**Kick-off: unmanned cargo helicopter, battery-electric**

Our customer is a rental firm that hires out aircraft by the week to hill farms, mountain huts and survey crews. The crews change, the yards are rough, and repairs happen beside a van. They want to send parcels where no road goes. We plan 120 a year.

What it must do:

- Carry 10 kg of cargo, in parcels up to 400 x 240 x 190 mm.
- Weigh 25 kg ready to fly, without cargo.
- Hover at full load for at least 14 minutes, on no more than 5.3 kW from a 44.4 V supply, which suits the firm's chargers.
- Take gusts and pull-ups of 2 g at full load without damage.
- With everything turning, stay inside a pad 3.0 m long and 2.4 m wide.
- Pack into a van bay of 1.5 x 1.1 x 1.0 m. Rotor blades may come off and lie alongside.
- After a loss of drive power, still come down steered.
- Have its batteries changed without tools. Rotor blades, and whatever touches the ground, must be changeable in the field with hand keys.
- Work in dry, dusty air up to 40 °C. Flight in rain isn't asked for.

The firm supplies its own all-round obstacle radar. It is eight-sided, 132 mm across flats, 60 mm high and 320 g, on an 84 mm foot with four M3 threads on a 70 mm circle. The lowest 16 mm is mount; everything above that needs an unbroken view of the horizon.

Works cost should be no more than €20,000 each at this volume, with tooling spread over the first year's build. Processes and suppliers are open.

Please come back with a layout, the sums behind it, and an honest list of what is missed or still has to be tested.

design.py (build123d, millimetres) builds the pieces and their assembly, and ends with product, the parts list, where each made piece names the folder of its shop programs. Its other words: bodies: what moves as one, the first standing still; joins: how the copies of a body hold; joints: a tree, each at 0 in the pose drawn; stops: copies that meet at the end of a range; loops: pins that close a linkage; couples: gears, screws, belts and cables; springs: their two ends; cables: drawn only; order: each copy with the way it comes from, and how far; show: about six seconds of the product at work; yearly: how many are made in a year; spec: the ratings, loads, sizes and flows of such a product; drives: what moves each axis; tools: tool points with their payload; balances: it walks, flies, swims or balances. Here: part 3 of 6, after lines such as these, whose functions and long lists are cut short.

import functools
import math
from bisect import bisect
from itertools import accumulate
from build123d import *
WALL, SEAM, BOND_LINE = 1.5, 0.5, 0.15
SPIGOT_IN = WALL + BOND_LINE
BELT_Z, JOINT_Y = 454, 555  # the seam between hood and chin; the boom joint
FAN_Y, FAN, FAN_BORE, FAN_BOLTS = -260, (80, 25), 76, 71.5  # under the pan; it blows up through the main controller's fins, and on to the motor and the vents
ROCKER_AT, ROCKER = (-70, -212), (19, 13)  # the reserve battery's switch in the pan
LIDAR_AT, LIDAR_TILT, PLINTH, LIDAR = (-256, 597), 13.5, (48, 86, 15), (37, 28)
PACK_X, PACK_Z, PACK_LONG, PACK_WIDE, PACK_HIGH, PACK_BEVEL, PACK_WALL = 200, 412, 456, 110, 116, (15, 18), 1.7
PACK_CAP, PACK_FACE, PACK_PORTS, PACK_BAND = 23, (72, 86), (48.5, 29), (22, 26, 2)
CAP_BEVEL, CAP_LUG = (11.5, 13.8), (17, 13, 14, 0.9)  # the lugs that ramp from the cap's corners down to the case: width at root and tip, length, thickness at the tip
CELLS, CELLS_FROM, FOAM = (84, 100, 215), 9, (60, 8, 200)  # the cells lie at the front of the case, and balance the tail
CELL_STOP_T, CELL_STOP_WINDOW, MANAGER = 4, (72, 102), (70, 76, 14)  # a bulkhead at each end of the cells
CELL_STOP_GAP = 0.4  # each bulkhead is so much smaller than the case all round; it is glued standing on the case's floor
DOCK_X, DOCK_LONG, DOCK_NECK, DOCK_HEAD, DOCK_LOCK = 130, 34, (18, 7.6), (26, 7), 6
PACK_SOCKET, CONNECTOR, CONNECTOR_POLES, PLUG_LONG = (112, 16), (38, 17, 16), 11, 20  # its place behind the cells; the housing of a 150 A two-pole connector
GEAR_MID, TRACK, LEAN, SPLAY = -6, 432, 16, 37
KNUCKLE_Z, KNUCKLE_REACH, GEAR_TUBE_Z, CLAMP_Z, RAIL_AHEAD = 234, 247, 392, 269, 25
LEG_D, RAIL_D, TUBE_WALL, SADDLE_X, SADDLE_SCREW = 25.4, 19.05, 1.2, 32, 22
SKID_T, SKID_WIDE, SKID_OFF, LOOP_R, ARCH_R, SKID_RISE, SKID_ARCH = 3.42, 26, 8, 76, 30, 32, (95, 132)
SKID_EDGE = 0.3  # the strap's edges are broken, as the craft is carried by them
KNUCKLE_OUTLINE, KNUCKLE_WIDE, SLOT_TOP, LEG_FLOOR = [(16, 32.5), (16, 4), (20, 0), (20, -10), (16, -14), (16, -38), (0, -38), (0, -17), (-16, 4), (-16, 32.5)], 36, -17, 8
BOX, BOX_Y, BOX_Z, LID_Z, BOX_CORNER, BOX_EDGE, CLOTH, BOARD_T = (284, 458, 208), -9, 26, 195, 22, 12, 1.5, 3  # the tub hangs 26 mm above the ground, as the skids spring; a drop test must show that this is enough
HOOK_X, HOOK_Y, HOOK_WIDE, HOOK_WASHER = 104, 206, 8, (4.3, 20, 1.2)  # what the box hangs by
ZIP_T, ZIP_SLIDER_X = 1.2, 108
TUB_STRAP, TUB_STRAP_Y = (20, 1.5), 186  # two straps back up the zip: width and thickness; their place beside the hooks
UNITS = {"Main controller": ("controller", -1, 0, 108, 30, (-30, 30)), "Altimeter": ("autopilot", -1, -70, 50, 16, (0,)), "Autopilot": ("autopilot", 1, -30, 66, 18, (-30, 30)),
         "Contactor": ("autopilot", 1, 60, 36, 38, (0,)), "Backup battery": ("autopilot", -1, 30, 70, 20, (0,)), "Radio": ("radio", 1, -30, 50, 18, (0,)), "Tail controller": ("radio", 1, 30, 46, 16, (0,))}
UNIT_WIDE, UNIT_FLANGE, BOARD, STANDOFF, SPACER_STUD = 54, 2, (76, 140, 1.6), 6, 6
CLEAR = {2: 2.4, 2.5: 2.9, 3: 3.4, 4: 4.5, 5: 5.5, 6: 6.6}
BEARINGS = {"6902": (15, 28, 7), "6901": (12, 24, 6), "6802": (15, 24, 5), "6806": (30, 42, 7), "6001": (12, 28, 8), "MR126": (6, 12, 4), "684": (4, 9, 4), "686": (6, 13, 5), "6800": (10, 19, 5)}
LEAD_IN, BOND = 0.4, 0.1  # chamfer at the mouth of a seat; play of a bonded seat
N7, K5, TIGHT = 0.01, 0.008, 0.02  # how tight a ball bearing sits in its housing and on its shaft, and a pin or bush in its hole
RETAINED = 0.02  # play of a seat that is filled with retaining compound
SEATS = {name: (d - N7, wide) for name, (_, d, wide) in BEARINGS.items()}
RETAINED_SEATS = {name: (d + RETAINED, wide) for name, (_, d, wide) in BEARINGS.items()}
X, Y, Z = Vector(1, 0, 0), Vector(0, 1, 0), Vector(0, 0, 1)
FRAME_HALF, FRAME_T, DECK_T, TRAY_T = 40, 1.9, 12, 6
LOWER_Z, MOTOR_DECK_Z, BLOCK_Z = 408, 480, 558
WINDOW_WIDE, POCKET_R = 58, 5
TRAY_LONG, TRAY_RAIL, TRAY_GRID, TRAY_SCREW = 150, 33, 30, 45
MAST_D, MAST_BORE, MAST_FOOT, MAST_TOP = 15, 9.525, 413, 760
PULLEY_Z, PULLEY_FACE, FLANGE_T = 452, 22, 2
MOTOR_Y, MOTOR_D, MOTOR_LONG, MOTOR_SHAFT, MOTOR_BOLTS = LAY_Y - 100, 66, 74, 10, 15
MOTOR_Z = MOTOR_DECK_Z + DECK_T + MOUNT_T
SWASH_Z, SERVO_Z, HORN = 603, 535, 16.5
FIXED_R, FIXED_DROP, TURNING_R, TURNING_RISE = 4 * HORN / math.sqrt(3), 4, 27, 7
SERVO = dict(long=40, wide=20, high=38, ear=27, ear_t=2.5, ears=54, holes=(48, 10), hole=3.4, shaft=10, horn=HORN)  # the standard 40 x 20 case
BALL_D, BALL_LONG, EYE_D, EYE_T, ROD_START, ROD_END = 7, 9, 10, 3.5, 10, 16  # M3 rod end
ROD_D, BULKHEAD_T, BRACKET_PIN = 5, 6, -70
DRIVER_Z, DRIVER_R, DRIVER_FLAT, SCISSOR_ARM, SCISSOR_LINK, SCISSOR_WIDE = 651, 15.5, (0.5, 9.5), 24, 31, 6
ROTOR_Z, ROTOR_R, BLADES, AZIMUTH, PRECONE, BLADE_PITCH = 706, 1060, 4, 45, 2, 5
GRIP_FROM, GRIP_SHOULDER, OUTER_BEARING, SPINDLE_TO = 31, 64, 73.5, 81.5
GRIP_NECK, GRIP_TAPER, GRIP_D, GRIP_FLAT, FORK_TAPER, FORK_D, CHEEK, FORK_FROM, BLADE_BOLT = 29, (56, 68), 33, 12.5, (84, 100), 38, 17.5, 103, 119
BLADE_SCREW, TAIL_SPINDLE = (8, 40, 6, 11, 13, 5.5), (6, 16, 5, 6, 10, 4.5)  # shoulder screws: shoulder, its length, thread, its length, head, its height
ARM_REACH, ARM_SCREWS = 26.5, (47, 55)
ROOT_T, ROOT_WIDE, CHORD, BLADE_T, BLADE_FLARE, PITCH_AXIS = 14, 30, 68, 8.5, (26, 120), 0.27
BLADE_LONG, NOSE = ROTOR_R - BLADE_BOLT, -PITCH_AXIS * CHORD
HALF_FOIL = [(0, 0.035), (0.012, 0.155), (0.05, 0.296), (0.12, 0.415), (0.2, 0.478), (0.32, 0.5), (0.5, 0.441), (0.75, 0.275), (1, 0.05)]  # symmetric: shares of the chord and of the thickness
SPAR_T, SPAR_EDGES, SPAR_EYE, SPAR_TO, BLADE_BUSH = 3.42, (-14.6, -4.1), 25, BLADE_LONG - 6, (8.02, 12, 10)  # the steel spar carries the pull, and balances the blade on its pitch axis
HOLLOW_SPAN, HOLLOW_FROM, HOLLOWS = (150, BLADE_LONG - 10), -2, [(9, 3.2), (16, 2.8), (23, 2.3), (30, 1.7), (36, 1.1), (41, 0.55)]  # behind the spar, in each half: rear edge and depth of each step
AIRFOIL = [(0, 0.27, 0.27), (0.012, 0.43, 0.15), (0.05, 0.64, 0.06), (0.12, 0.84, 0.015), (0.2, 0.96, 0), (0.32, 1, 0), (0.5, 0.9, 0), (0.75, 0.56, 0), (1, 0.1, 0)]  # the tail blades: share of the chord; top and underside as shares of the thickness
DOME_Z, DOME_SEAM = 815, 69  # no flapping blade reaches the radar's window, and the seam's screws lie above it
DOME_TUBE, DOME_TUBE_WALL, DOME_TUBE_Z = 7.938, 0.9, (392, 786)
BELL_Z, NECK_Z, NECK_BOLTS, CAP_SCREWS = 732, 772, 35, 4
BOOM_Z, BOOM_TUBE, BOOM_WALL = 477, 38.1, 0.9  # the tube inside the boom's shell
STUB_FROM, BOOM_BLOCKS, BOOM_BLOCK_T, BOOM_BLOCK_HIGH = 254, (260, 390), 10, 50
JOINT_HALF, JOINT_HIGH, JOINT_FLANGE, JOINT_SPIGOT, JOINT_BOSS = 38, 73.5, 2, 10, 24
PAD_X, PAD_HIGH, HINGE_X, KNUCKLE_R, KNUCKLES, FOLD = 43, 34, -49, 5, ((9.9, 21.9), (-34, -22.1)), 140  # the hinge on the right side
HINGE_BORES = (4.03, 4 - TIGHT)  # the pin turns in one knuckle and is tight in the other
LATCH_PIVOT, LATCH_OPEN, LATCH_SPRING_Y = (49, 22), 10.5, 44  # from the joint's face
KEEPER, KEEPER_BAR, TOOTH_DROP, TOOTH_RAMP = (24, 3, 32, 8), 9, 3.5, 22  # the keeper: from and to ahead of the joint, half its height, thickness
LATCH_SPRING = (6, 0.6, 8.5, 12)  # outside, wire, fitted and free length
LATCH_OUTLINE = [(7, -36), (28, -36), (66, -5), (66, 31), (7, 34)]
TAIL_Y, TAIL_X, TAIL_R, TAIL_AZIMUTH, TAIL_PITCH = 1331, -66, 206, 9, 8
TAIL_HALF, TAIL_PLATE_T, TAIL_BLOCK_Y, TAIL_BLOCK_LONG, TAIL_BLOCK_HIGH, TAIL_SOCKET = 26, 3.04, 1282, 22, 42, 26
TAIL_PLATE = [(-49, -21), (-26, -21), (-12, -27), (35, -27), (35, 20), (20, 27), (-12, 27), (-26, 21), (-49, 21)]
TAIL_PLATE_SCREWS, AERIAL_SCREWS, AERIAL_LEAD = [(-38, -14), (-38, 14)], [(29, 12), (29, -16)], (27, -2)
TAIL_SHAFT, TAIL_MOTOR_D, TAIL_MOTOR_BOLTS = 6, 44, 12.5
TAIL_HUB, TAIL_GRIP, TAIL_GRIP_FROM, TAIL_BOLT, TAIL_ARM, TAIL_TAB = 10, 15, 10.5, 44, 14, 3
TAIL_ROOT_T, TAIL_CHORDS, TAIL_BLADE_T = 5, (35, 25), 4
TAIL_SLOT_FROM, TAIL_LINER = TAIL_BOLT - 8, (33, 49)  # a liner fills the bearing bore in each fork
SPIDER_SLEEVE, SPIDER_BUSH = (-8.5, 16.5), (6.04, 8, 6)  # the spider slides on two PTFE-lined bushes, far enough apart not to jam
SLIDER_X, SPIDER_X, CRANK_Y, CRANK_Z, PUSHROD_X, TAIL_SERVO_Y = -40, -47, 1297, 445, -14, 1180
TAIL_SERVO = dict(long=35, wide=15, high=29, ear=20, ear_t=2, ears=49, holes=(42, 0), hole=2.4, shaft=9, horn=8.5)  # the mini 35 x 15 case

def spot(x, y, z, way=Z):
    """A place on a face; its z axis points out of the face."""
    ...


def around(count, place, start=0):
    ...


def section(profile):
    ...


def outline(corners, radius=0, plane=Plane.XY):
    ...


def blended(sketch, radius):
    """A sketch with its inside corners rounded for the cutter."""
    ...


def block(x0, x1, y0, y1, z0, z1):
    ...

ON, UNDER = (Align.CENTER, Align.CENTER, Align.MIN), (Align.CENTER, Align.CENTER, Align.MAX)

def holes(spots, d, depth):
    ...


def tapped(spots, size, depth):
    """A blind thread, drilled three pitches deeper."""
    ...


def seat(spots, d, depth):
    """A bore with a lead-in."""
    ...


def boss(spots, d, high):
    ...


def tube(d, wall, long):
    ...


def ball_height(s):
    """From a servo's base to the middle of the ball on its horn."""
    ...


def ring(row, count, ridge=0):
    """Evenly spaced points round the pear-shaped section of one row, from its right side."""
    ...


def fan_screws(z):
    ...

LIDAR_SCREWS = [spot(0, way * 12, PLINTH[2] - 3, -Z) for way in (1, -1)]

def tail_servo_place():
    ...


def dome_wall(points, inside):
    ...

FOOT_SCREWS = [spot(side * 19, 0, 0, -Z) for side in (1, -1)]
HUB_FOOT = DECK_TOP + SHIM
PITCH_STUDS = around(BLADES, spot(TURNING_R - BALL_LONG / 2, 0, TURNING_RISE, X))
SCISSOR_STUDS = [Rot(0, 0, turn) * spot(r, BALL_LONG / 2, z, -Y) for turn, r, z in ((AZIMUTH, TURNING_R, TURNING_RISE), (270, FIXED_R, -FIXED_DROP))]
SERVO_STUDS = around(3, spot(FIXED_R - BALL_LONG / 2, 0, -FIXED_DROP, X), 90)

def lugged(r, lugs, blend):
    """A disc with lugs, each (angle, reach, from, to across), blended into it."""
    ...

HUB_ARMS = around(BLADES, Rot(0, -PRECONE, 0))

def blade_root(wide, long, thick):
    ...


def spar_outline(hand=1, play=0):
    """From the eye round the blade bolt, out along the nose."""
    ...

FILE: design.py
def make_blade_half(hand):
    """Along x from its bolt; it lies on its glued face, z = 0. The leading edge is toward -y on the upper half (1), toward +y on the lower (-1)."""
    def wire(x, nose, chord, thick, foil):
        back = [Vector(x, hand * (nose + share * chord), thick * (foil * high + (1 - foil) / 2)) for share, high in HALF_FOIL]
        edges = Wire.make_polygon([back[-1], back[-1] - Z * back[-1].Z, back[0] - Z * back[0].Z, back[0]], close=False).edges()
        return Wire([Edge.make_spline(back, parameters=[math.sqrt(share) for share, _ in HALF_FOIL]), *edges])

    with BuildPart() as half:
        add(Solid.make_loft([wire(BLADE_FLARE[0], -ROOT_WIDE / 2, ROOT_WIDE, ROOT_T, 0), *(wire(x, NOSE, CHORD, BLADE_T, 1) for x in (BLADE_FLARE[1], BLADE_LONG))], ruled=True))
        blade_root(ROOT_WIDE, BLADE_FLARE[0], ROOT_T / 2)
        extrude(spar_outline(hand, BOND), amount=(SPAR_T + BOND) / 2, dir=Z, mode=Mode.SUBTRACT)
        for rear, deep in HOLLOWS:
            with BuildSketch():
                with Locations((sum(HOLLOW_SPAN) / 2, hand * (HOLLOW_FROM + rear) / 2)):
                    RectangleRounded(HOLLOW_SPAN[1] - HOLLOW_SPAN[0], rear - HOLLOW_FROM, POCKET_R)
            extrude(amount=deep, mode=Mode.SUBTRACT)
        holes([spot(0, 0, 0, -Z)], BLADE_BUSH[1] + BOND, (BLADE_BUSH[2] + BOND) / 2)
        holes([spot(0, 0, 0, -Z)], BLADE_SCREW[0] + 0.2, ROOT_T / 2)
    return half.part


def make_tail_blade():
    """Along x from its bolt; it lies on z = 0 with its leading edge toward -y."""
    def wire(x, nose, chord, thick, foil):
        top, under = ([Vector(x, nose + share * chord, thick * (foil * high[k] + (1 - foil) * (1 - k))) for share, *high in AIRFOIL] for k in (0, 1))
        top[0] += Vector(0, 0, 0.04 * thick * foil)
        curves = [Edge.make_spline(top, parameters=[math.sqrt(row[0]) for row in AIRFOIL]), Edge.make_spline(under[:5], parameters=[math.sqrt(row[0]) for row in AIRFOIL[:5]])]
        return Wire([curves[0], Edge.make_line(top[-1], under[-1]), Edge.make_line(under[-1], under[4]), curves[1], Edge.make_line(under[0], top[0])])

    start, wide = 9, 12
    with BuildPart() as blade:
        add(Solid.make_loft([wire(start, -wide / 2, wide, TAIL_ROOT_T, 0), wire(32, -0.35 * TAIL_CHORDS[0], TAIL_CHORDS[0], TAIL_BLADE_T, 1), wire(TAIL_R - TAIL_BOLT, -0.35 * TAIL_CHORDS[1], TAIL_CHORDS[1], 0.8 * TAIL_BLADE_T, 1)], ruled=True))
        blade_root(wide, start, TAIL_ROOT_T)
        holes([Pos(0, 0, TAIL_ROOT_T)], 4.1, TAIL_ROOT_T)
    return blade.part


# ================= Dome mount =================
TUBE_FIT = math.ceil(DOME_TUBE) / 2

TUBE_FOOT_PROFILE = [(TUBE_FIT, -16), (9, -16, 0.5), (9, -4), (23.5, -4), (23.5, 0), (11.95, 0), (11.95, 2, LEAD_IN), (TUBE_FIT, 2, LEAD_IN)]
TUBE_FOOT_SCREW = spot(0, 9, -10, Y)


def make_tube_foot():
    with BuildPart() as foot:
        revolve(section(TUBE_FOOT_PROFILE), Axis.Z)
        holes([Pos(0, 0, -4) * at for at in FOOT_SCREWS], CLEAR[3], 4)
        holes([TUBE_FOOT_SCREW], 4, 9)
    return foot.part


BELL_SEAT, BELL_MOUTH, BELL_THROAT = MAST_TOP - BELL_Z, RETAINED_SEATS["6902"], RETAINED_SEATS["6802"]
BELL_PROFILE = [(BELL_MOUTH[0] / 2, 0, LEAD_IN), (17, 0), (21, 3), (27, 3), (27, 10, 1), (21, 10), (17, 19), (17, NECK_Z - BELL_Z - 1.5, 1), (10, NECK_Z - BELL_Z - 1.5), (10, DOME_TUBE_Z[1] - BELL_Z, 0.5), (TUBE_FIT, DOME_TUBE_Z[1] - BELL_Z),
                (TUBE_FIT, BELL_SEAT + 2), (10, BELL_SEAT + 2), (10, BELL_SEAT), (BELL_THROAT[0] / 2, BELL_SEAT), (BELL_THROAT[0] / 2, BELL_SEAT - 6), (12.5, BELL_SEAT - 7), (12.5, BELL_MOUTH[1]), (BELL_MOUTH[0] / 2, BELL_MOUTH[1])]
BELL_SCREW, FLANGE_SCREWS = spot(17, 0, 34, X), around(4, spot(24, 0, 3, -Z), 45)


def make_dome_bell():
    with BuildPart() as bell:
        revolve(section(BELL_PROFILE), Axis.Z)
        holes([BELL_SCREW], 4, 17)
        holes(FLANGE_SCREWS, 2.5, 7)
    return bell.part


NECK_HIGH, NECK_WAIST = DOME_Z - NECK_Z, (16.5, 17)
NECK_PROFILE = [(10.02, 0, LEAD_IN), (18, 0, 1), (18, NECK_WAIST[1]), NECK_WAIST, (NECK_WAIST[0], NECK_HIGH - 2), (NECK_BOLTS + 5, NECK_HIGH - 2), (NECK_BOLTS + 5, NECK_HIGH), (5, NECK_HIGH), (5, DOME_TUBE_Z[1] - NECK_Z), (10.02, DOME_TUBE_Z[1] - NECK_Z)]
NECK_SCREWS = around(2, spot(18, 0, 8, X), -60)


def make_dome_neck():
    with BuildPart() as neck:
        revolve(section(NECK_PROFILE), Axis.Z)
        holes(around(4, Pos(NECK_BOLTS, 0, NECK_HIGH)), CLEAR[3], 2)
        holes(NECK_SCREWS, 4, 12)
    return neck.part


# ================= Boom joint and latch =================
def oval(half, high):
    """The boom's section at the joint, with the pads of hinge and latch."""
    with BuildSketch() as s:
        with BuildLine():
            Spline(*((p.X, p.Z) for p in ring((0, -high, high, half, 0, 2.4, 2.4, 0), 32)), periodic=True)
        make_face()
        Rectangle(2 * PAD_X, 2 * PAD_HIGH)
    return blended(s.sketch, 3.3)


LATCH_SCREWS = [(14, way * 25) for way in (1, -1)]


def make_joint_bulkhead():
    """Its mating face is z = 0 and its y is upright. Turned over about x, a second one meshes with its knuckles."""
    with BuildPart() as plate:
        extrude(oval(JOINT_HALF, JOINT_HIGH), amount=JOINT_FLANGE, dir=Z)
        extrude(oval(JOINT_HALF - SPIGOT_IN, JOINT_HIGH - SPIGOT_IN - 2), amount=JOINT_SPIGOT, dir=Z)
        add(block(-PAD_X, PAD_X, -PAD_HIGH, PAD_HIGH, 0, JOINT_BOSS))
        for low, high in KNUCKLES:
            with BuildSketch(Plane.XZ.offset(-low)):
                with Locations((HINGE_X, 0)):
                    Circle(KNUCKLE_R)
                Polygon((HINGE_X - KNUCKLE_R, 0), (-PAD_X, 0), (-PAD_X, JOINT_SPIGOT), (HINGE_X - KNUCKLE_R, JOINT_SPIGOT), align=None)
            extrude(amount=low - high)
        with BuildSketch(Plane.XY.offset(3)):
            RectangleRounded(2 * PAD_X - 22, 2 * PAD_HIGH + 2, POCKET_R)
            Circle(BOOM_TUBE / 2 + 2.5, mode=Mode.SUBTRACT)
        extrude(amount=JOINT_BOSS, mode=Mode.SUBTRACT)
        for turn in (0, 180):
            extrude(Rot(0, 0, turn) * outline([(27, 38), (22, 55), (11, 65), (-11, 65), (-22, 55), (-27, 38)], POCKET_R), amount=JOINT_SPIGOT, mode=Mode.SUBTRACT)
        seat([Pos(0, 0, JOINT_BOSS)], BOOM_TUBE + BOND, JOINT_BOSS - 3)
        holes([Pos(0, 0, 3)], BOOM_TUBE - 6, 3)
        for (low, high), d in zip(KNUCKLES, HINGE_BORES):
            holes([spot(HINGE_X, high, 0, Y)], d, high - low)
        tapped([spot(PAD_X, up, along, X) for along, up in LATCH_SCREWS], 4, 7.5)
    return plate.part


def make_latch_base():
    """It lies on the pad, z = 0; x runs aft from the joint and y upward."""
    with BuildPart() as base:
        extrude(outline(LATCH_OUTLINE, 4), amount=11)
        with BuildSketch(Plane.XY.offset(2)):
            with Locations((22, 0)):
                RectangleRounded(60, 18.2, 3.5)
        extrude(amount=9, mode=Mode.SUBTRACT)
        holes([Pos(*at, 11) for at in LATCH_SCREWS], CLEAR[4], 11)
        holes([Pos(*at, 11) for at in LATCH_SCREWS], 8, 5)
        holes([Pos(LATCH_SPRING_Y, 0, 2)], 6.4, 1)
        holes([spot(LATCH_PIVOT[1], 40, LATCH_PIVOT[0] - PAD_X, Y)], 3 - TIGHT, 80)
    return base.part


def make_latch_keeper():
    """In the frame of the base. It is set in its screw holes until the tooth drops behind its bar without play."""
    start, end, half, thick = KEEPER
    screws = [Pos(-along, up, thick) for along, up in LATCH_SCREWS]
    with BuildPart() as keeper:
        extrude(outline([(-start, -half), (-end, -half), (-end, half), (-start, half)], 3), amount=thick)
        with BuildSketch(Plane.XY.offset(2)):
            with Locations((-KEEPER_BAR - 15, 0)):
                RectangleRounded(30, 26, 3.5)
        extrude(amount=thick, mode=Mode.SUBTRACT)
        holes(screws, CLEAR[4], thick)
        holes(screws, 8, 4)
    return keeper.part


def make_latch_hook():
    """In the frame of its base. The tooth pulls in line with the pivot, its ramp rides over the bar, and the tail is the button."""
    pivot, high, tail = LATCH_PIVOT[1], LATCH_PIVOT[0] - PAD_X, LATCH_SPRING_Y + 5
    face, bar, top = -KEEPER_BAR - 0.05, KEEPER[3], 12
    nose = face - 1.5 - (TOOTH_DROP + 1.5) / math.tan(math.radians(TOOTH_RAMP))
    steps = [(nose, bar + 1.5), (face - 1.5, bar - TOOTH_DROP), (face, bar - TOOTH_DROP), (face, bar), (6, bar), (6, 2.2), (pivot - 2, 2.2), (pivot - 2, 3.2), (pivot + 5, 3.2), (pivot + 5, 7), (tail, 7), (tail, top), (nose, top)]
    with BuildPart() as hook:
        extrude(outline(steps, plane=Plane.XZ), amount=9, both=True)
        holes([spot(pivot, 9, high, Y)], 3.03, 18)
        holes([spot(LATCH_SPRING_Y, 0, 7, -Z)], 6.4, 2.5)
    return hook.part


# ================= Tail =================
def make_tail_block():
    """The boom tube enters along +z; its y is upright, and the bell crank's lug lies toward +x."""
    low, half = CRANK_Z + 4.5 - BOOM_Z, TAIL_BLOCK_HIGH / 2
    with BuildPart() as plug:
        with BuildSketch():
            Polygon((-TAIL_HALF, half), (-TAIL_HALF, -half), (18, -half), (18, low), (5 - SLIDER_X, low), (5 - SLIDER_X, -half - 0.5), (TAIL_HALF, -half - 0.5), (TAIL_HALF, half), align=None)
            fillet(vertices().sort_by_distance((18, -half, 0))[0], 3.5)
        extrude(amount=TAIL_BLOCK_LONG)
        boss([spot(0, 0, 0, -Z)], TAIL_BLOCK_HIGH - 0.4, TAIL_SOCKET)
        seat([spot(0, 0, -TAIL_SOCKET, -Z)], BOOM_TUBE + BOND, TAIL_SOCKET)
        holes([Pos(0, 0, TAIL_BLOCK_LONG)], 33, TAIL_BLOCK_LONG)
        add(block(-TAIL_HALF, TAIL_HALF, -7, 7, TAIL_BLOCK_LONG - 10, TAIL_BLOCK_LONG), mode=Mode.SUBTRACT)
        tapped([spot(side * TAIL_HALF, z, y + TAIL_Y - TAIL_BLOCK_Y, X * side) for y, z in TAIL_PLATE_SCREWS for side in (1, -1)], 3, 8.5)
        holes([spot(-SLIDER_X, low, CRANK_Y - TAIL_BLOCK_Y, -Y)], 4, 6)
    return plug.part


def make_tail_plate(side):
    """Flat, about the tail shaft: its x runs aft and its y upward."""
    with BuildPart() as plate:
        extrude(outline(TAIL_PLATE, 4), amount=TAIL_PLATE_T)
        top = Pos(0, 0, TAIL_PLATE_T)
        holes([top * Pos(*at) for at in TAIL_PLATE_SCREWS], CLEAR[3], TAIL_PLATE_T)
        if side == "left":
            holes([top], RETAINED_SEATS["686"][0], TAIL_PLATE_T)
            holes([top * Pos(*at) for at in AERIAL_SCREWS], 3, TAIL_PLATE_T)
            holes([top * Pos(*AERIAL_LEAD)], 7, TAIL_PLATE_T)
        else:
            holes([top], BEARINGS["6800"][0] + 2, TAIL_PLATE_T)
            holes(around(4, top * Pos(TAIL_MOTOR_BOLTS, 0), 45), CLEAR[3], TAIL_PLATE_T)
    return plate.part


TAIL_HUB_SCREW = Rot(0, 0, 180) * spot(TAIL_HUB, 0, 0, X)


def make_tail_hub():
    with BuildPart() as hub:
        with BuildSketch():
            RegularPolygon(TAIL_HUB, 6, major_radius=False, rotation=30)
        extrude(amount=6, both=True)
        seat([Pos(0, 0, 6)], TAIL_SHAFT + 0.02, 12)
        holes(around(3, spot(TAIL_HUB, 0, 0, X)), TAIL_SPINDLE[2], TAIL_HUB)
        holes([TAIL_HUB_SCREW], 4, TAIL_HUB)
    return hub.part


TAIL_SHOULDER = TAIL_GRIP_FROM + 5.9  # leaves the stack 0.1 of end play on its shoulder screw


def make_tail_grip():
    """In the blade's frame: x outward, the pitch arm toward -y."""
    half, tab, (d, wide) = TAIL_GRIP / 2, TAIL_GRIP_FROM + TAIL_TAB, SEATS["MR126"]
    with BuildPart() as grip:
        with BuildSketch():
            Polygon((TAIL_GRIP_FROM, half), (TAIL_GRIP_FROM, -half), (TAIL_BOLT, -half), (TAIL_BOLT, half), align=None)
            with Locations((TAIL_BOLT, 0)):
                Circle(half)
        extrude(amount=half, both=True)
        arm = outline([(TAIL_GRIP_FROM, 0), (TAIL_GRIP_FROM, -TAIL_ARM - 3), (tab, -TAIL_ARM - 3), (tab, -half), (tab + 5, -half), (tab + 5, 0)])
        extrude(blended(arm, 3.3), amount=3, both=True)
        add(block(TAIL_SLOT_FROM, TAIL_BOLT + half, -half, half, -TAIL_ROOT_T / 2, TAIL_ROOT_T / 2), mode=Mode.SUBTRACT)
        seat([spot(TAIL_GRIP_FROM, 0, 0, -X)], d, wide)
        holes([spot(TAIL_BOLT + half, 0, 0, X)], d, TAIL_BOLT + half - TAIL_SHOULDER)
        holes([spot(TAIL_SHOULDER, 0, 0, X)], 8.5, 4)
        holes([Pos(TAIL_BOLT, 0, half)], 4.1, TAIL_GRIP)
        holes([spot(tab, -TAIL_ARM, 0, X)], 2, TAIL_TAB)
    return grip.part


SPIDER_Z = SPIDER_X - TAIL_X  # along the shaft, from the hub toward the boom
SPIDER_PIN = Vector(TAIL_GRIP_FROM + TAIL_TAB, -TAIL_ARM, 0)
SLIDER_SEAT, SLEEVE_R = SLIDER_X - SPIDER_X - BEARINGS["6800"][2] / 2, (BEARINGS["6800"][0] - RETAINED) / 2
SPIDER_PROFILE = [((SPIDER_BUSH[1] - TIGHT) / 2, SPIDER_SLEEVE[0]), (SLEEVE_R, SPIDER_SLEEVE[0]), (SLEEVE_R, -3), (22.2, -3), (22.2, 3), (6, 3), (6, SLIDER_SEAT), (SLEEVE_R, SLIDER_SEAT), (SLEEVE_R, SPIDER_SLEEVE[1], 0.3),
                  ((SPIDER_BUSH[1] - TIGHT) / 2, SPIDER_SLEEVE[1])]


def make_tail_spider():
    u, v = SPIDER_PIN.X, SPIDER_PIN.Y
    with BuildSketch() as arms:
        Circle(7)
        with PolarLocations(0, 3):
            Polygon((0, 0), (u - TAIL_TAB, v + 4), (u - TAIL_TAB, v - 3), (u, v - 3), (u, v + 5.5), (3, 3), align=None)
    with BuildPart() as spider:
        revolve(section(SPIDER_PROFILE), Axis.Z)
        extrude(blended(arms.sketch, 1.7), amount=SPIDER_SLEEVE[1], both=True, mode=Mode.INTERSECT)
        holes(around(3, spot(*SPIDER_PIN, X)), 2, TAIL_TAB)
    return spider.part


def tail_arm_pin():
    """The pin of a tail grip's arm, in the tail rotor's frame."""
    return (Rot(-TAIL_PITCH, 0, 0) * Pos(SPIDER_PIN)).position


TAIL_LINK = (SPIDER_PIN + Z * SPIDER_Z - tail_arm_pin()).length


def make_tail_link():
    with BuildPart() as link:
        with BuildSketch():
            with Locations((TAIL_LINK / 2, 0)):
                SlotCenterToCenter(TAIL_LINK, 6)
        extrude(amount=2.3)
        holes([Pos(x, 0, 2.3) for x in (0, TAIL_LINK)], 3.1, 2.3)
    return link.part


SLIDER_LUG = BOOM_Z - CRANK_Z - 6


def make_tail_slider():
    """The ring that doesn't turn; its lug points along +x."""
    _, d, wide = BEARINGS["6800"]
    with BuildPart() as slider:
        extrude(Pos(0, 0, -wide / 2) * lugged(d / 2 + 2.5, [(0, SLIDER_LUG, -3.5, 3.5)], 3.5), amount=wide + 1)
        seat([spot(0, 0, -wide / 2, -Z)], *RETAINED_SEATS["6800"])
        holes([Pos(0, 0, wide / 2 + 1)], d - 2, 1)
        holes([spot(SLIDER_LUG, 0, 0.5, X)], 3 - TIGHT, 10)
    return slider.part


CRANK_ARMS = (PUSHROD_X - SLIDER_X, TAIL_Y - CRANK_Y)


def make_bell_crank():
    with BuildSketch() as arms:
        Circle(7)
        SlotCenterPoint((CRANK_ARMS[0] / 2, 0), (CRANK_ARMS[0], 0), 7)
        SlotCenterPoint((0.25, CRANK_ARMS[1] / 2), (0.5, CRANK_ARMS[1]), 7)
    with BuildPart() as crank:
        extrude(blended(arms.sketch, 3.3), amount=4)
        seat([Pos(0, 0, 4)], *RETAINED_SEATS["684"])
        holes([Pos(CRANK_ARMS[0], 0, 4)], 3, 4)
        with BuildSketch():
            with Locations((0.5, CRANK_ARMS[1])):
                SlotOverall(3.8, 3.1, rotation=90)
        extrude(amount=4, mode=Mode.SUBTRACT)
    return crank.part


# ================= Packs =================
def octagon(wide, high, bevel):
    (w, h), (a, b) = (wide / 2, high / 2), bevel
    return [(w, b - h), (w, h - b), (w - a, h), (a - w, h), (-w, h - b), (-w, b - h), (a - w, -h), (w - a, -h)]


def pack_ports(z):
    return [Pos(i * PACK_PORTS[0], j * PACK_PORTS[1], z) for i in (1, -1) for j in (1, -1)]


DOCK_Y, DOCK_TOP = GEAR_TUBE_Z - PACK_Z, DOCK_X + DOCK_NECK[1] - PACK_X
LOCK_X, LOCK_FLOOR = DOCK_TOP + DOCK_HEAD[1] / 2 - 0.6, DOCK_Y - DOCK_HEAD[0] / 2 - 0.2 - 2


def pack_profile():
    """The extrusion: x outward, y upward. A sunk band outside, a channel for the docks inside."""
    def wall(less):
        corners = octagon(PACK_WIDE - 2 * less, PACK_HIGH - 2 * less, [b - 0.59 * less for b in PACK_BEVEL])
        inner, outer, deep, x = PACK_BAND[0] + less / 4, PACK_BAND[1] + less / 4, PACK_BAND[2], PACK_WIDE / 2 - less
        return [corners[0], (x, -outer), (x - deep, -inner), (x - deep, inner), (x, outer), *corners[1:]]

    with BuildSketch() as s:
        add(outline(wall(0)))
        add(outline(wall(PACK_WALL)), mode=Mode.SUBTRACT)
        for at in pack_ports(0):
            with Locations(at * Pos(math.copysign(1.2, at.position.X), 0)):
                Rectangle(8, 5.6)
        for way in (1, -1):
            head, neck = DOCK_HEAD[0] / 2 + 0.2, DOCK_NECK[0] / 2 + 0.2
            add(outline([(x, DOCK_Y + way * y) for x, y in ((-PACK_WIDE / 2 + 1, head), (DOCK_TOP - 0.2, head), (DOCK_TOP - 0.2, neck), (DOCK_TOP - 2.2, neck), (DOCK_TOP - 2.2, head + 2), (-PACK_WIDE / 2 + 1, head + 2))]))
    return s.sketch.face()


def pack_lock(hand):
    return spot(LOCK_X, LOCK_FLOOR, hand * (-GEAR_TUBE_YS[0] - DOCK_LOCK), -Y)


def pack_socket(hand):
    """Its x points forward."""
    return Location(Plane((-PACK_WIDE / 2, PACK_SOCKET[1], -hand * PACK_SOCKET[0]), x_dir=Z * hand, z_dir=-X))


def make_pack_case(hand):
    """Its front lies toward +z on the left (1), and toward -z on the right (-1)."""
    with BuildPart() as case:
        extrude(pack_profile(), amount=PACK_LONG / 2, both=True)
        for turn in (0, 180):
            tapped([Rot(turn, 0, 0) * at for at in pack_ports(PACK_LONG / 2)], 3, 9)
        holes([pack_lock(hand)], 4.2, 2.1)
        add(pack_socket(hand) * Pos(0, 0, -3) * make_slab(CONNECTOR[0] + 0.4, CONNECTOR[1] + 0.4, 3, 3.5), mode=Mode.SUBTRACT)
    return case.part


def pack_cap_room():
    """The hollow of a cap, with its screw bosses left standing."""
    room = Solid.make_loft([outline(octagon(PACK_WIDE - 6, PACK_HIGH - 6, (13, 16))).wire(), (Pos(0, 0, PACK_CAP - 3) * outline(octagon(PACK_FACE[0] - 1, PACK_FACE[1] - 2, (12, 14)))).wire()], ruled=True)
    return room.cut(*(at * Solid.make_cone(5, 5.4, PACK_CAP) for at in pack_ports(0)))


def cap_lug(i, j):
    """It lies on a bevel of the case."""
    (a, b), (root, tip, long, thin) = PACK_BEVEL, CAP_LUG
    out, corner = Vector(i * b, j * a).normalized(), Vector(i * PACK_WIDE / 2, j * PACK_HIGH / 2)
    face, middle = (corner - Vector(i * x, j * y) / 2 for x, y in (PACK_BEVEL, CAP_BEVEL))
    high, along = (middle - face).dot(out), out.cross(Z)

    def wire(z, wide, low, top):
        return Wire.make_polygon([middle + along * (u * wide / 2) + out * (v - high) + Z * z for u, v in ((-1, low), (1, low), (1, top), (-1, top))])

    return Solid.make_loft([wire(0, root, 0.1, high), wire(-long, tip, 0.35, 0.35 + thin)], ruled=True)


def make_pack_cap():
    with BuildPart() as cap:
        loft([outline(octagon(PACK_WIDE, PACK_HIGH, CAP_BEVEL)), Pos(0, 0, PACK_CAP) * outline(octagon(*PACK_FACE, (13, 15)))])
        add(pack_cap_room(), mode=Mode.SUBTRACT)
        with BuildSketch(Plane.XY.offset(PACK_CAP)):
            add(outline(octagon(PACK_FACE[0] - 10, PACK_FACE[1] - 10, (10, 12))))
            add(outline(octagon(PACK_FACE[0] - 22, PACK_FACE[1] - 20, (7, 9))), mode=Mode.SUBTRACT)
        extrude(amount=-1.2, mode=Mode.SUBTRACT)
        with BuildSketch(Plane.XY.offset(PACK_CAP)):
            add(outline(octagon(PACK_FACE[0] - 16, PACK_FACE[1] - 14, (8, 10))))
            add(outline(octagon(PACK_FACE[0] - 28, PACK_FACE[1] - 26, (6, 8))), mode=Mode.SUBTRACT)
        extrude(amount=-0.6, mode=Mode.SUBTRACT)
        add([cap_lug(i, j) for i in (1, -1) for j in (1, -1)])
        holes(pack_ports(PACK_CAP), CLEAR[3], PACK_CAP)
        add([at * Solid.make_cone(3.1, 3.45, PACK_CAP - 3) for at in pack_ports(3)], mode=Mode.SUBTRACT)
        add([Pos(i * 23, j * 51, 0) * Solid.make_cone(2, 2.4, PACK_CAP) for i in (1, -1) for j in (1, -1)], mode=Mode.SUBTRACT)
    return cap.part


def make_slab(wide, long, high, radius=0):
    with BuildPart() as slab:
        with BuildSketch():
            RectangleRounded(wide, long, radius) if radius else Rectangle(wide, long)
        extrude(amount=high)
    return slab.part


def make_stud(*steps):
    """A round bought part from its steps: diameter, from, to."""
    with BuildPart() as part:
        for d, a, b in steps:
            boss([Pos(0, 0, a)], d, b - a)
    return part.part


def make_cell_bulkhead():
    with BuildPart() as plate:
        rim = Face(pack_profile().inner_wires()[0].offset_2d(-CELL_STOP_GAP, kind=Kind.INTERSECTION))
        extrude(Pos(0, BOND - CELL_STOP_GAP) * rim, amount=CELL_STOP_T, dir=Z)
        add(make_slab(*CELL_STOP_WINDOW, CELL_STOP_T, 4), mode=Mode.SUBTRACT)
    return plate.part


def connector_nose():
    wide, high, deep = CONNECTOR
    return Pos(0, 0, 2 - deep) * make_slab(wide - 4, high - 4, deep - 0.5, 3)


def make_pack_socket():
    wide, high, deep = CONNECTOR
    with BuildPart() as jack:
        add([Pos(0, 0, -deep) * make_slab(wide, high, deep, 3.3), make_slab(wide + 6, high + 4, 1.5, 4)])
        add(connector_nose(), mode=Mode.SUBTRACT)
    return jack.part


def make_pack_plug():
    with BuildPart() as plug:
        add([connector_nose(), Pos(0, 0, 1.5) * make_slab(*CONNECTOR[:2], PLUG_LONG - 1.5, 3.3)])
    return plug.part


DOCK_THICK = DOCK_NECK[1] + DOCK_HEAD[1]


def make_pack_dock():
    """A T-block: z outward, x along the pack."""
    with BuildPart() as dock:
        Box(DOCK_LONG, DOCK_NECK[0], DOCK_NECK[1], align=ON)
        with Locations((0, 0, DOCK_NECK[1])):
            Box(DOCK_LONG, DOCK_HEAD[0], DOCK_HEAD[1], align=ON)
        chamfer(dock.edges().filter_by(Axis.Z).group_by(Axis.Z)[-1], 2)
        holes([Pos(0, 0, DOCK_THICK)], CLEAR[5], DOCK_THICK)
        holes([Pos(0, 0, DOCK_THICK)], 9.5, 6)
        tapped([spot(way * DOCK_LOCK, -DOCK_HEAD[0] / 2, LOCK_X + PACK_X - DOCK_X, -Y) for way in (1, -1)], 4, 9)
    return dock.part


# ================= Landing gear =================
LEAN_T, SPLAY_T = math.tan(math.radians(LEAN)), math.tan(math.radians(SPLAY))
LEG_RUN = math.hypot(1, LEAN_T, SPLAY_T)  # along a leg for each mm of height
TEE_ANGLE = math.degrees(math.acos(LEAN_T / LEG_RUN))
CORNERS = [(1, -1), (1, 1), (-1, -1), (-1, 1)]  # side, end


def on_leg(side, end, z):
    return Vector(side * (TRACK / 2 - LEAN_T * z), GEAR_MID + end * (KNUCKLE_REACH - SPLAY_T * (z - KNUCKLE_Z)), z)


def up_leg(side, end):
    return (on_leg(side, end, 1) - on_leg(side, end, 0)).normalized()


def knuckle_place(side, end):
    return Location(Plane(on_leg(side, end, KNUCKLE_Z), x_dir=(0, end, SPLAY_T), z_dir=up_leg(side, end)))


GEAR_TUBE_YS = [round(on_leg(1, end, GEAR_TUBE_Z).Y, 2) for end in (-1, 1)]
TEE_FLOOR, SOCKET_END, SOCKET_DEEP, CLAMP_BOLT = 17.5, DOCK_X - on_leg(1, 1, GEAR_TUBE_Z).X, 18, 2
CLAMP_RISE = (CLAMP_Z - KNUCKLE_Z) * LEG_RUN
CLAMP_FOOT, CLAMP_TOP = KNUCKLE_OUTLINE[0][1] - CLAMP_RISE, 16
LEG_LONG = (GEAR_TUBE_Z - KNUCKLE_Z) * LEG_RUN - TEE_FLOOR - LEG_FLOOR
TEE_FLATS, SOCKET_REACH = 31, 44
RAILS = {end: on_leg(1, end, CLAMP_Z) + Vector(0, -1, -end * SPLAY_T).normalized() * RAIL_AHEAD for end in (-1, 1)}  # their left ends; both lie ahead of their legs


def make_leg_socket():
    """It fits over the cross tube along z, with a socket for the leg."""
    way = Rot(0, TEE_ANGLE, 0)
    with BuildPart() as fitting:
        with BuildSketch(Plane.XY.offset(-13)):
            RegularPolygon(TEE_FLATS / 2, 8, major_radius=False, rotation=22.5)
            Rectangle(24, TEE_FLATS, align=(Align.MIN, Align.CENTER))
        extrude(amount=13 + SOCKET_END)
        add(way * block(-50, 50, -30, 30, 18, 60), mode=Mode.SUBTRACT)
        boss([way * Pos(0, 0, 18)], TEE_FLATS - 1, SOCKET_REACH - 18)
        seat([way * Pos(0, 0, SOCKET_REACH)], LEG_D + BOND, SOCKET_REACH - TEE_FLOOR)
        seat([spot(0, 0, -13, -Z)], LEG_D + BOND, 13 + SOCKET_DEEP)
        holes([Pos(0, 0, SOCKET_END)], 5, SOCKET_END)
    return fitting.part


def make_rail_clamp(hand):
    """The leg passes along z; the rail enters a lug on one side or the other."""
    with BuildSketch() as plan:
        RegularPolygon(TEE_FLATS / 2, 8, major_radius=False, rotation=22.5)
        add(outline([(x, hand * y) for x, y in ((-3, 0), (TEE_FLATS / 2, 0), (TEE_FLATS / 2, RAIL_AHEAD + 12), (-3, RAIL_AHEAD + 12))]))
    with BuildPart() as fitting:
        extrude(Pos(0, 0, CLAMP_FOOT) * blended(plan.sketch, 3.3), amount=CLAMP_TOP - CLAMP_FOOT, dir=Z)
        seat([Pos(0, 0, CLAMP_TOP)], LEG_D + BOND, CLAMP_TOP - CLAMP_FOOT)
        holes([Pos(0, hand * RAIL_AHEAD, 0) * Rot(0, TEE_ANGLE, 0) * Pos(0, 0, 22)], RAIL_D + BOND, 21)
        holes([spot(TEE_FLATS / 2, 0, CLAMP_BOLT, X)], 4.2, TEE_FLATS)
    return fitting.part


def make_leg():
    with BuildPart() as leg:
        add(tube(LEG_D, TUBE_WALL, LEG_LONG))
        holes([spot(LEG_D / 2, 0, CLAMP_RISE + CLAMP_BOLT - LEG_FLOOR, X)], 4.2, LEG_D)
    return leg.part


def make_saddle():
    """The gear tube passes along z; the deck lies toward +y."""
    top = LOWER_Z - GEAR_TUBE_Z
    with BuildSketch() as side:
        Circle(top - 0.5)
        with Locations((0, top / 2)):
            Rectangle(2 * SADDLE_SCREW + 9, top)
    with BuildPart() as saddle:
        extrude(blended(side.sketch, 3.3), amount=5, both=True)
        seat([Pos(0, 0, 5)], LEG_D + BOND, 10)
        holes([spot(way * SADDLE_SCREW, top, 0, Y) for way in (1, -1)], CLEAR[4], top)
    return saddle.part


STRAP_SCREWS, SKID_SLOT = [spot(0, way * 6, -28, -X) for way in (1, -1)], 3.6
BAR_SCREW, LEG_SCREW = spot(KNUCKLE_OUTLINE[2][0], 0, -5, X), spot(KNUCKLE_OUTLINE[0][0], 0, 20, X)


def make_knuckle():
    """The leg enters along z from above, the skid from below; x faces outward."""
    half, top = KNUCKLE_WIDE / 2, KNUCKLE_OUTLINE[0][1]
    with BuildPart() as fitting:
        extrude(Plane.XZ * blended(outline(KNUCKLE_OUTLINE), 5), amount=half, both=True)
        extrude(outline([(-half, -40), (half, -40), (half, 16), (half - 3, top), (3 - half, top), (-half, 16)], plane=Plane.YZ), amount=30, both=True, mode=Mode.INTERSECT)
        with BuildSketch(Plane.XZ):
            SlotOverall(30, 9, rotation=-SPLAY)
        extrude(amount=half + 3, both=True)
        add(block(SKID_OFF - SKID_SLOT / 2, SKID_OFF + SKID_SLOT / 2, -half, half, -40, SLOT_TOP), mode=Mode.SUBTRACT)
        seat([Pos(0, 0, top)], LEG_D + BOND, top - LEG_FLOOR)
        holes(STRAP_SCREWS, CLEAR[4], SKID_OFF)
        holes(STRAP_SCREWS, 4, 16)
        tapped([BAR_SCREW], 3, 7)
        holes([LEG_SCREW], 3, 6)
        holes([Rot(0, SPLAY, 0) * spot(x, half + 3, 0, Y) for x in (-9, 9)], 4.2, 2 * half + 6)
    return fitting.part


def skid_path():
    """The middle of the strap from its centre aft, seen from the side: straights and arcs in turn."""
    low, splay = SKID_T / 2, math.radians(SPLAY)
    out = Vector(math.cos(splay), math.sin(splay))
    centre = Vector(0, LOOP_R + low)
    centre.X = (Vector(KNUCKLE_REACH, KNUCKLE_Z).dot(out) + SKID_OFF - LOOP_R - centre.Y * out.Y) / out.X
    corners = [Vector(SKID_ARCH[0], low + SKID_RISE), Vector(SKID_ARCH[1], low)]
    slope = (corners[1] - corners[0]).normalized()
    cut = ARCH_R * math.tan(math.acos(slope.X) / 2)
    arcs = [Edge.make_tangent_arc(corners[0] - X * cut, X, corners[0] + slope * cut), Edge.make_tangent_arc(corners[1] - slope * cut, slope, corners[1] + X * cut),
            Edge.make_three_point_arc(centre - Y * LOOP_R, centre + X * LOOP_R, centre + out * LOOP_R)]
    starts = [Vector(0, corners[0].Y), *(arc @ 1 for arc in arcs)]
    ends = [*(arc @ 0 for arc in arcs), Vector(KNUCKLE_REACH, KNUCKLE_Z) + out * SKID_OFF]
    lines = [Edge.make_line(a, b) for a, b in zip(starts, ends)]
    return [edge for pair in zip(lines, arcs) for edge in pair] + lines[-1:]


def make_skid():
    """The left loop, about the middle of the gear."""
    def cut_at(edge, t):
        p, along = edge @ t, edge % t
        x, normal = TRACK / 2 - LEAN_T * p.Y, Vector(0, -along.Y, along.X)
        return Wire.make_polygon([Vector(x + across, p.X, p.Y) + normal * up for across, up in octagon(SKID_WIDE, SKID_T, (SKID_EDGE, SKID_EDGE))])

    knuckle = Pos(0, -GEAR_MID, 0) * knuckle_place(1, 1)
    with BuildPart() as skid:
        for edge in skid_path():
            steps = 1 if edge.geom_type == GeomType.LINE else 8
            add(Solid.make_loft([cut_at(edge, k / steps) for k in range(steps + 1)], ruled=steps == 1))
        add(knuckle * block(-20, 20, -40, 40, SLOT_TOP, 30), mode=Mode.SUBTRACT)
        holes([knuckle * at for at in STRAP_SCREWS], CLEAR[4], 16)
        mirror(about=Plane.XZ)
    return skid.part


# ================= Cargo box =================
BOX_TOP = BOX_Z + BOX[2]


def make_cargo_hook(end):
    """The rail passes along z, and x runs aft."""
    foot, drop, r = BOX_Y + end * HOOK_Y - RAILS[end].Y, RAILS[end].Z - BOX_TOP, RAIL_D / 2 + 2.5
    with BuildSketch() as side:
        Circle(r)
        Polygon((-4.5, -4), (foot - 5, min(10 - drop, -5)), (foot - 5, -drop), (foot + 5, -drop), (foot + 5, min(14 - drop, -5)), (4.5, 4), align=None)
    with BuildPart() as hook:
        extrude(blended(side.sketch, 3.3), amount=HOOK_WIDE / 2, both=True)
        seat([Pos(0, 0, HOOK_WIDE / 2)], RAIL_D + BOND, HOOK_WIDE)
        tapped([spot(foot, -drop, 0, -Y)], 4, 7.5)
    return hook.part


def box_body(inset):
    with BuildPart() as body:
        with BuildSketch(Plane.XY.offset(BOX_Z + inset)):
            RectangleRounded(BOX[0] - 2 * inset, BOX[1] - 2 * inset, BOX_CORNER - inset)
        extrude(amount=BOX[2] - 2 * inset)
        fillet(body.edges().filter_by(Plane.XY), BOX_EDGE - inset)
    return body.part


def hook_screws(z):
    return [spot(side * HOOK_X, end * HOOK_Y, z, -Z) for side, end in CORNERS]


def make_box_cover(which):
    with BuildPart() as cloth:
        add(box_body(0) & block(-200, 200, -300, 300, *((0, LID_Z - SEAM) if which == "tub" else (LID_Z + SEAM, 300))))
        add(box_body(CLOTH), mode=Mode.SUBTRACT)
        if which == "lid":
            holes(hook_screws(BOX_TOP - CLOTH), CLEAR[4], CLOTH)
    return cloth.part


def make_box_board():
    with BuildPart() as board:
        add(make_slab(BOX[0] - 2 * BOX_EDGE, BOX[1] - 2 * BOX_EDGE, BOARD_T, BOX_CORNER - BOX_EDGE))
        with BuildSketch():
            with GridLocations(104, 128, 2, 3):
                RectangleRounded(76, 100, 12)
        extrude(amount=BOARD_T, mode=Mode.SUBTRACT)
        holes(hook_screws(0), CLEAR[4], BOARD_T)
    return board.part


def make_zip():
    with BuildPart() as tape:
        with BuildSketch():
            RectangleRounded(BOX[0] + 2 * ZIP_T, BOX[1] + 2 * ZIP_T, BOX_CORNER + ZIP_T)
            RectangleRounded(BOX[0], BOX[1], BOX_CORNER, mode=Mode.SUBTRACT)
        extrude(amount=4, both=True)
    return tape.part


def make_tub_strap():
    """A band round lid and tub, about the middle of the box; its buckle lies on the left side."""
    wide, thick = TUB_STRAP
    side = BOX[0] / 2 + ZIP_T + thick / 2
    with BuildPart() as strap:
        with BuildSketch(Plane.XZ):
            RectangleRounded(BOX[0] + 2 * (ZIP_T + thick), BOX[2] + 2 * thick, BOX_EDGE + thick)
            RectangleRounded(BOX[0] + 2 * ZIP_T, BOX[2], BOX_EDGE, mode=Mode.SUBTRACT)
        extrude(amount=wide / 2, both=True)
        add(block(side, side + 7, -wide / 2 - 3, wide / 2 + 3, -60, -15))
    return strap.part


def make_zip_slider():
    """It lies on the tape, z = 0, and its tab hangs toward -y."""
    with BuildPart() as slider:
        extrude(outline([(-8, -4), (8, -6), (8, 6), (-8, 4)], 1.5), amount=2.5)
        add([Pos(0, 0, 2.5) * make_slab(10, 4, 3, 1.5), Pos(0, -9, 3.5) * make_slab(7, 18, 1.2, 2)])
    return slider.part


# ================= Electronics =================
def unit_screws(name):
    return [Pos(side * TRAY_RAIL, row, UNIT_FLANGE) for side in (1, -1) for row in UNITS[name][5]]

def make_unit(name):
    """A cased module on its mounting flange, with a socket at each end."""
    *_, long, high, rows = UNITS[name]
    with BuildPart() as unit:
        add(make_slab(2 * TRAY_RAIL + 10, max(long, 2 * max(rows) + 10), UNIT_FLANGE, 4))
        add(make_slab(UNIT_WIDE, long, UNIT_FLANGE + high, 4))
        with Locations((0, 0, UNIT_FLANGE + 8)):
            Box(UNIT_WIDE - 10, long + 6, 10)
        if "controller" in name:
            with Locations((0, 0, UNIT_FLANGE + high)), GridLocations(6, 1, 7, 1):
                Box(3.5, long, (high - 8) / 2, align=UNDER, mode=Mode.SUBTRACT)
        holes(unit_screws(name), CLEAR[3], UNIT_FLANGE)
    return unit.part


def make_fan():
    """It draws air through the guard at z = 0."""
    wide, high = FAN
    with BuildPart() as fan:
        add(make_slab(wide, wide, high, 4))
        holes([Pos(0, 0, high)], FAN_BORE, high)
        holes(fan_screws(0), CLEAR[3], high)
        boss([Pos()], 32, high - 2)
        with BuildSketch():
            with PolarLocations(0, 4, 45, 180):
                Rectangle(FAN_BORE + 2, 2)
            for r in (32, 24):
                Circle(r + 1)
                Circle(r - 1, mode=Mode.SUBTRACT)
                with PolarLocations(0, 4, 45, 180):
                    Rectangle(FAN_BORE + 2, 2)
        extrude(amount=2)
        with Locations(*around(7, Pos(25.5, 0, 13) * Rot(40, 0, 0))):
            Box(21, 18, 1.2)
    return fan.part


def make_rocker():
    with BuildPart() as switch:
        add([Pos(0, 0, -11) * make_slab(*ROCKER, 11), make_slab(21, 15, 2, 1), make_slab(16, 10, 4, 1)])
    return switch.part


def make_spacer(d, long):
    """Male at its foot, female at its top, M3."""
    with BuildPart() as spacer:
        add(make_stud((3, -SPACER_STUD, 0)))
        with BuildSketch():
            RegularPolygon(d / 2, 6, major_radius=False) if d < 7 else Circle(d / 2)
        extrude(amount=long)
        holes([Pos(0, 0, long)], 3, min(long - 1, 8))
    return spacer.part


BOARD_SCREWS = [Pos(side * TRAY_RAIL, way * TRAY_GRID, 0) for side in (1, -1) for way in (1, -1)]


def make_power_board():
    with BuildPart() as board:
        add(make_slab(*BOARD))
        holes([Pos(0, 0, BOARD[2]) * at for at in BOARD_SCREWS], 3.2, BOARD[2])
    return board.part


def make_radar():
    with BuildPart() as radar:
        add(make_stud((84, 0, 8), (30, 8, 16)))
        with BuildSketch(Plane.XY.offset(16)):
            RegularPolygon(66, 8, major_radius=False, rotation=22.5)
        extrude(amount=44)
        holes(around(4, spot(NECK_BOLTS, 0, 0, -Z)), 3, 7)
    return radar.part


def make_lidar():
    wide, high = LIDAR
    with BuildPart() as lidar:
        add(make_stud((30, 0, 5)))
        add(Pos(0, 0, 5) * make_slab(wide, wide, high, 3))
        revolve(dome_wall([(17, 5 + high), (9, 8 + high), (0, 9 + high)], [(0, 5 + high)]), Axis.Z)
        holes([at * Pos(0, 0, PLINTH[2] - 3) for at in LIDAR_SCREWS], 3, 6)
    return lidar.part


def make_blade_aerial():
    """It lies on the left tail plate, in that plate's frame."""
    with BuildPart() as aerial:
        extrude(outline([(22, -22), (36, -27), (45, -12), (45, 81), (31, 81), (21, 26), (17, 18)], 2), amount=3)
        extrude(outline([(34, -22), (45, -12), (45, 81), (34, 81)], 2), amount=6)
        holes([Pos(*at, 3) for at in AERIAL_SCREWS], CLEAR[3], 3)
    return aerial.part


# ================= Cut lengths and small parts =================
def make_boom_stub():
    return tube(BOOM_TUBE, BOOM_WALL, JOINT_Y - 3 - STUB_FROM)


def make_boom_tube():
    return tube(BOOM_TUBE, BOOM_WALL, TAIL_BLOCK_Y - JOINT_Y - 3)


def make_dome_tube():
    return tube(DOME_TUBE, DOME_TUBE_WALL, DOME_TUBE_Z[1] - DOME_TUBE_Z[0])


def make_gear_tube():
    return tube(LEG_D, TUBE_WALL, 2 * GEAR_TUBE_HALF)


def make_cargo_rail():
    return tube(RAIL_D, TUBE_WALL, 2 * RAIL_HALF)


def make_latch_spring():
    return tube(*LATCH_SPRING[:3])


def make_cell_pad():
    return make_slab(FOAM[0], FOAM[2], FOAM[1])


def make_stepped_washer():
    with BuildPart() as washer:
        revolve(section([(6.03, 0), (10, 0), (10, 0.5), (7.3, 0.5), (7.3, 1), (6.03, 1)]), Axis.Z)
    return washer.part


# ================= Where everything stands =================
def frame_at(origin, x_dir, z_dir):
    """A place whose x is x_dir, and whose z comes nearest to z_dir."""
    x_dir, z_dir = Vector(x_dir).normalized(), Vector(z_dir)
    return Location(Plane(origin, x_dir=x_dir, z_dir=z_dir - x_dir * z_dir.dot(x_dir)))


def axis_of(at):
    return Plane(at).z_dir


def times(firsts, seconds):
    return [a * b for a in firsts for b in seconds]


def sides(x, y, z):
    return [spot(side * x, y, z, X * side) for side in (1, -1)]


def rod_ends(balls):
    return [frame_at(a.position, b.position - a.position, axis_of(a)) for pair in balls for a, b in (pair, pair[::-1])]


def centres(pair):
    return (pair[1].position - pair[0].position).length


def rods(balls):
    return [Location(Plane(a.position, z_dir=b.position - a.position)) * Pos(0, 0, (centres((a, b)) - round(centres((a, b)) - 2 * ROD_START)) / 2) for a, b in balls]


OUTWARD, INWARD, FLIP = frame_at((0, 0, 0), Z, X), frame_at((0, 0, 0), Z, -X), Rot(180, 0, 0)
ON_STUD, OVER_BALL = Pos(0, 0, BALL_LONG / 2), Pos(0, 0, BALL_LONG)
SWASH, LOWER, TAIL_BLOCK_AT = Pos(0, 0, SWASH_Z), Pos(0, 0, LOWER_Z), frame_at((0, TAIL_BLOCK_Y, BOOM_Z), -X, Y)
SIDE_FRAMES = [frame_at((x, 0, 0), Y, X) for x in (FRAME_HALF, -FRAME_HALF - FRAME_T)]
MOTOR_AT, SMALL_PULLEY_AT, GEAR_HUB_AT = Pos(0, MOTOR_Y, MOTOR_Z), Pos(0, MOTOR_Y, PULLEY_Z), Pos(0, 0, HUB_FOOT)
HUB_AT = Pos(0, 0, ROTOR_Z) * Rot(0, 0, AZIMUTH)
ARMS = [HUB_AT * at for at in HUB_ARMS]
GRIPS = [at * Rot(-BLADE_PITCH, 0, 0) for at in ARMS]
BLADES_AT = [at * Pos(BLADE_BOLT, 0, 0) for at in GRIPS]
SERVOS = [frame_at((HORN, FIXED_R + ball_height(SERVO), SERVO_Z), X, -Y), *(frame_at((side * HORN, -FIXED_R / 2 - ball_height(SERVO), SERVO_Z), -X, Y) for side in (-1, 1))]
HORNS = [at * Rot(0, 0, turn) for at, turn in zip(SERVOS, (180, 0, 180))]
HORN_STUDS = [at * Pos(HORN, 0, SERVO["high"] + 6) for at in HORNS]
SERVO_BALLS = [(a * ON_STUD, SWASH * b * ON_STUD) for a, b in zip(HORN_STUDS, SERVO_STUDS)]
PITCH_BALLS = [(SWASH * a * ON_STUD, b * spot(GRIP_FROM - BALL_LONG / 2, -ARM_REACH, 0, X)) for a, b in zip(PITCH_STUDS, GRIPS)]
DRIVER_AT, BRACKET_AT, SCISSOR_BALLS = Pos(0, 0, DRIVER_Z) * Rot(0, 0, AZIMUTH), Pos(0, 0, BLOCK_Z + DECK_T), [SWASH * at * ON_STUD for at in SCISSOR_STUDS]


def scissor_places(pivot, ball, way):
    """Arm, link and rod end of a scissor whose elbow bends one way or the other."""
    top, foot, pin = pivot.position, ball.position, axis_of(ball)
    span = (foot - top).length
    along = (SCISSOR_ARM ** 2 - SCISSOR_LINK ** 2 + span ** 2) / (2 * span)
    elbow = top + (foot - top) * (along / span) + pin.cross(foot - top) * (way * math.sqrt(SCISSOR_ARM ** 2 - along ** 2) / span)
    return frame_at(top, elbow - top, pin), frame_at(elbow, foot - elbow, pin), frame_at(foot, elbow - foot, pin)


SCISSORS = [scissor_places(DRIVER_AT * Pos(DRIVER_R, 0, 0), SCISSOR_BALLS[0], 1), scissor_places(BRACKET_AT * Pos(0, BRACKET_PIN, 3.5), SCISSOR_BALLS[1], -1)]
BELL_AT, NECK_AT, DOME_AT = Pos(0, 0, BELL_Z), Pos(0, 0, NECK_Z), Pos(0, 0, DOME_Z)
JOINT_AT, LATCH_AT = frame_at((0, JOINT_Y, BOOM_Z), X, -Y), frame_at((PAD_X, JOINT_Y, BOOM_Z), Y, X)
TAIL_AT = frame_at((TAIL_X, TAIL_Y, BOOM_Z), Y, X) * Rot(0, 0, TAIL_AZIMUTH)
TAIL_ARMS = [TAIL_AT * at for at in around(3, Pos())]
TAIL_GRIPS = [at * Rot(-TAIL_PITCH, 0, 0) for at in TAIL_ARMS]
TAIL_PLATES = [frame_at((x, TAIL_Y, BOOM_Z), Y, X) for x in (TAIL_HALF, -TAIL_HALF - TAIL_PLATE_T)]
TAIL_MOTOR_AT, ON_PLATE = TAIL_PLATES[1] * Pos(0, 0, TAIL_PLATE_T), Pos(0, 0, TAIL_PLATE_T)
TAIL_LINKS = [at * frame_at(tail_arm_pin() + X * 0.1, SPIDER_PIN + Z * SPIDER_Z - tail_arm_pin(), X) for at in TAIL_ARMS]
SLIDER_AT, CRANK_AT = frame_at((SLIDER_X, TAIL_Y, BOOM_Z), -Z, X), Pos(SLIDER_X, CRANK_Y, CRANK_Z)
TAIL_HORN_AT = tail_servo_place() * Rot(0, 0, 180)
PUSH_STUDS = [TAIL_HORN_AT * Pos(TAIL_SERVO["horn"], 0, TAIL_SERVO["high"] + 6), CRANK_AT * spot(CRANK_ARMS[0], 0, 0, -Z)]
PUSH_BALLS = [tuple(at * ON_STUD for at in PUSH_STUDS)]
PACKS = [frame_at((side * PACK_X, 0, PACK_Z), X * side, -Y * side) for side in (1, -1)]
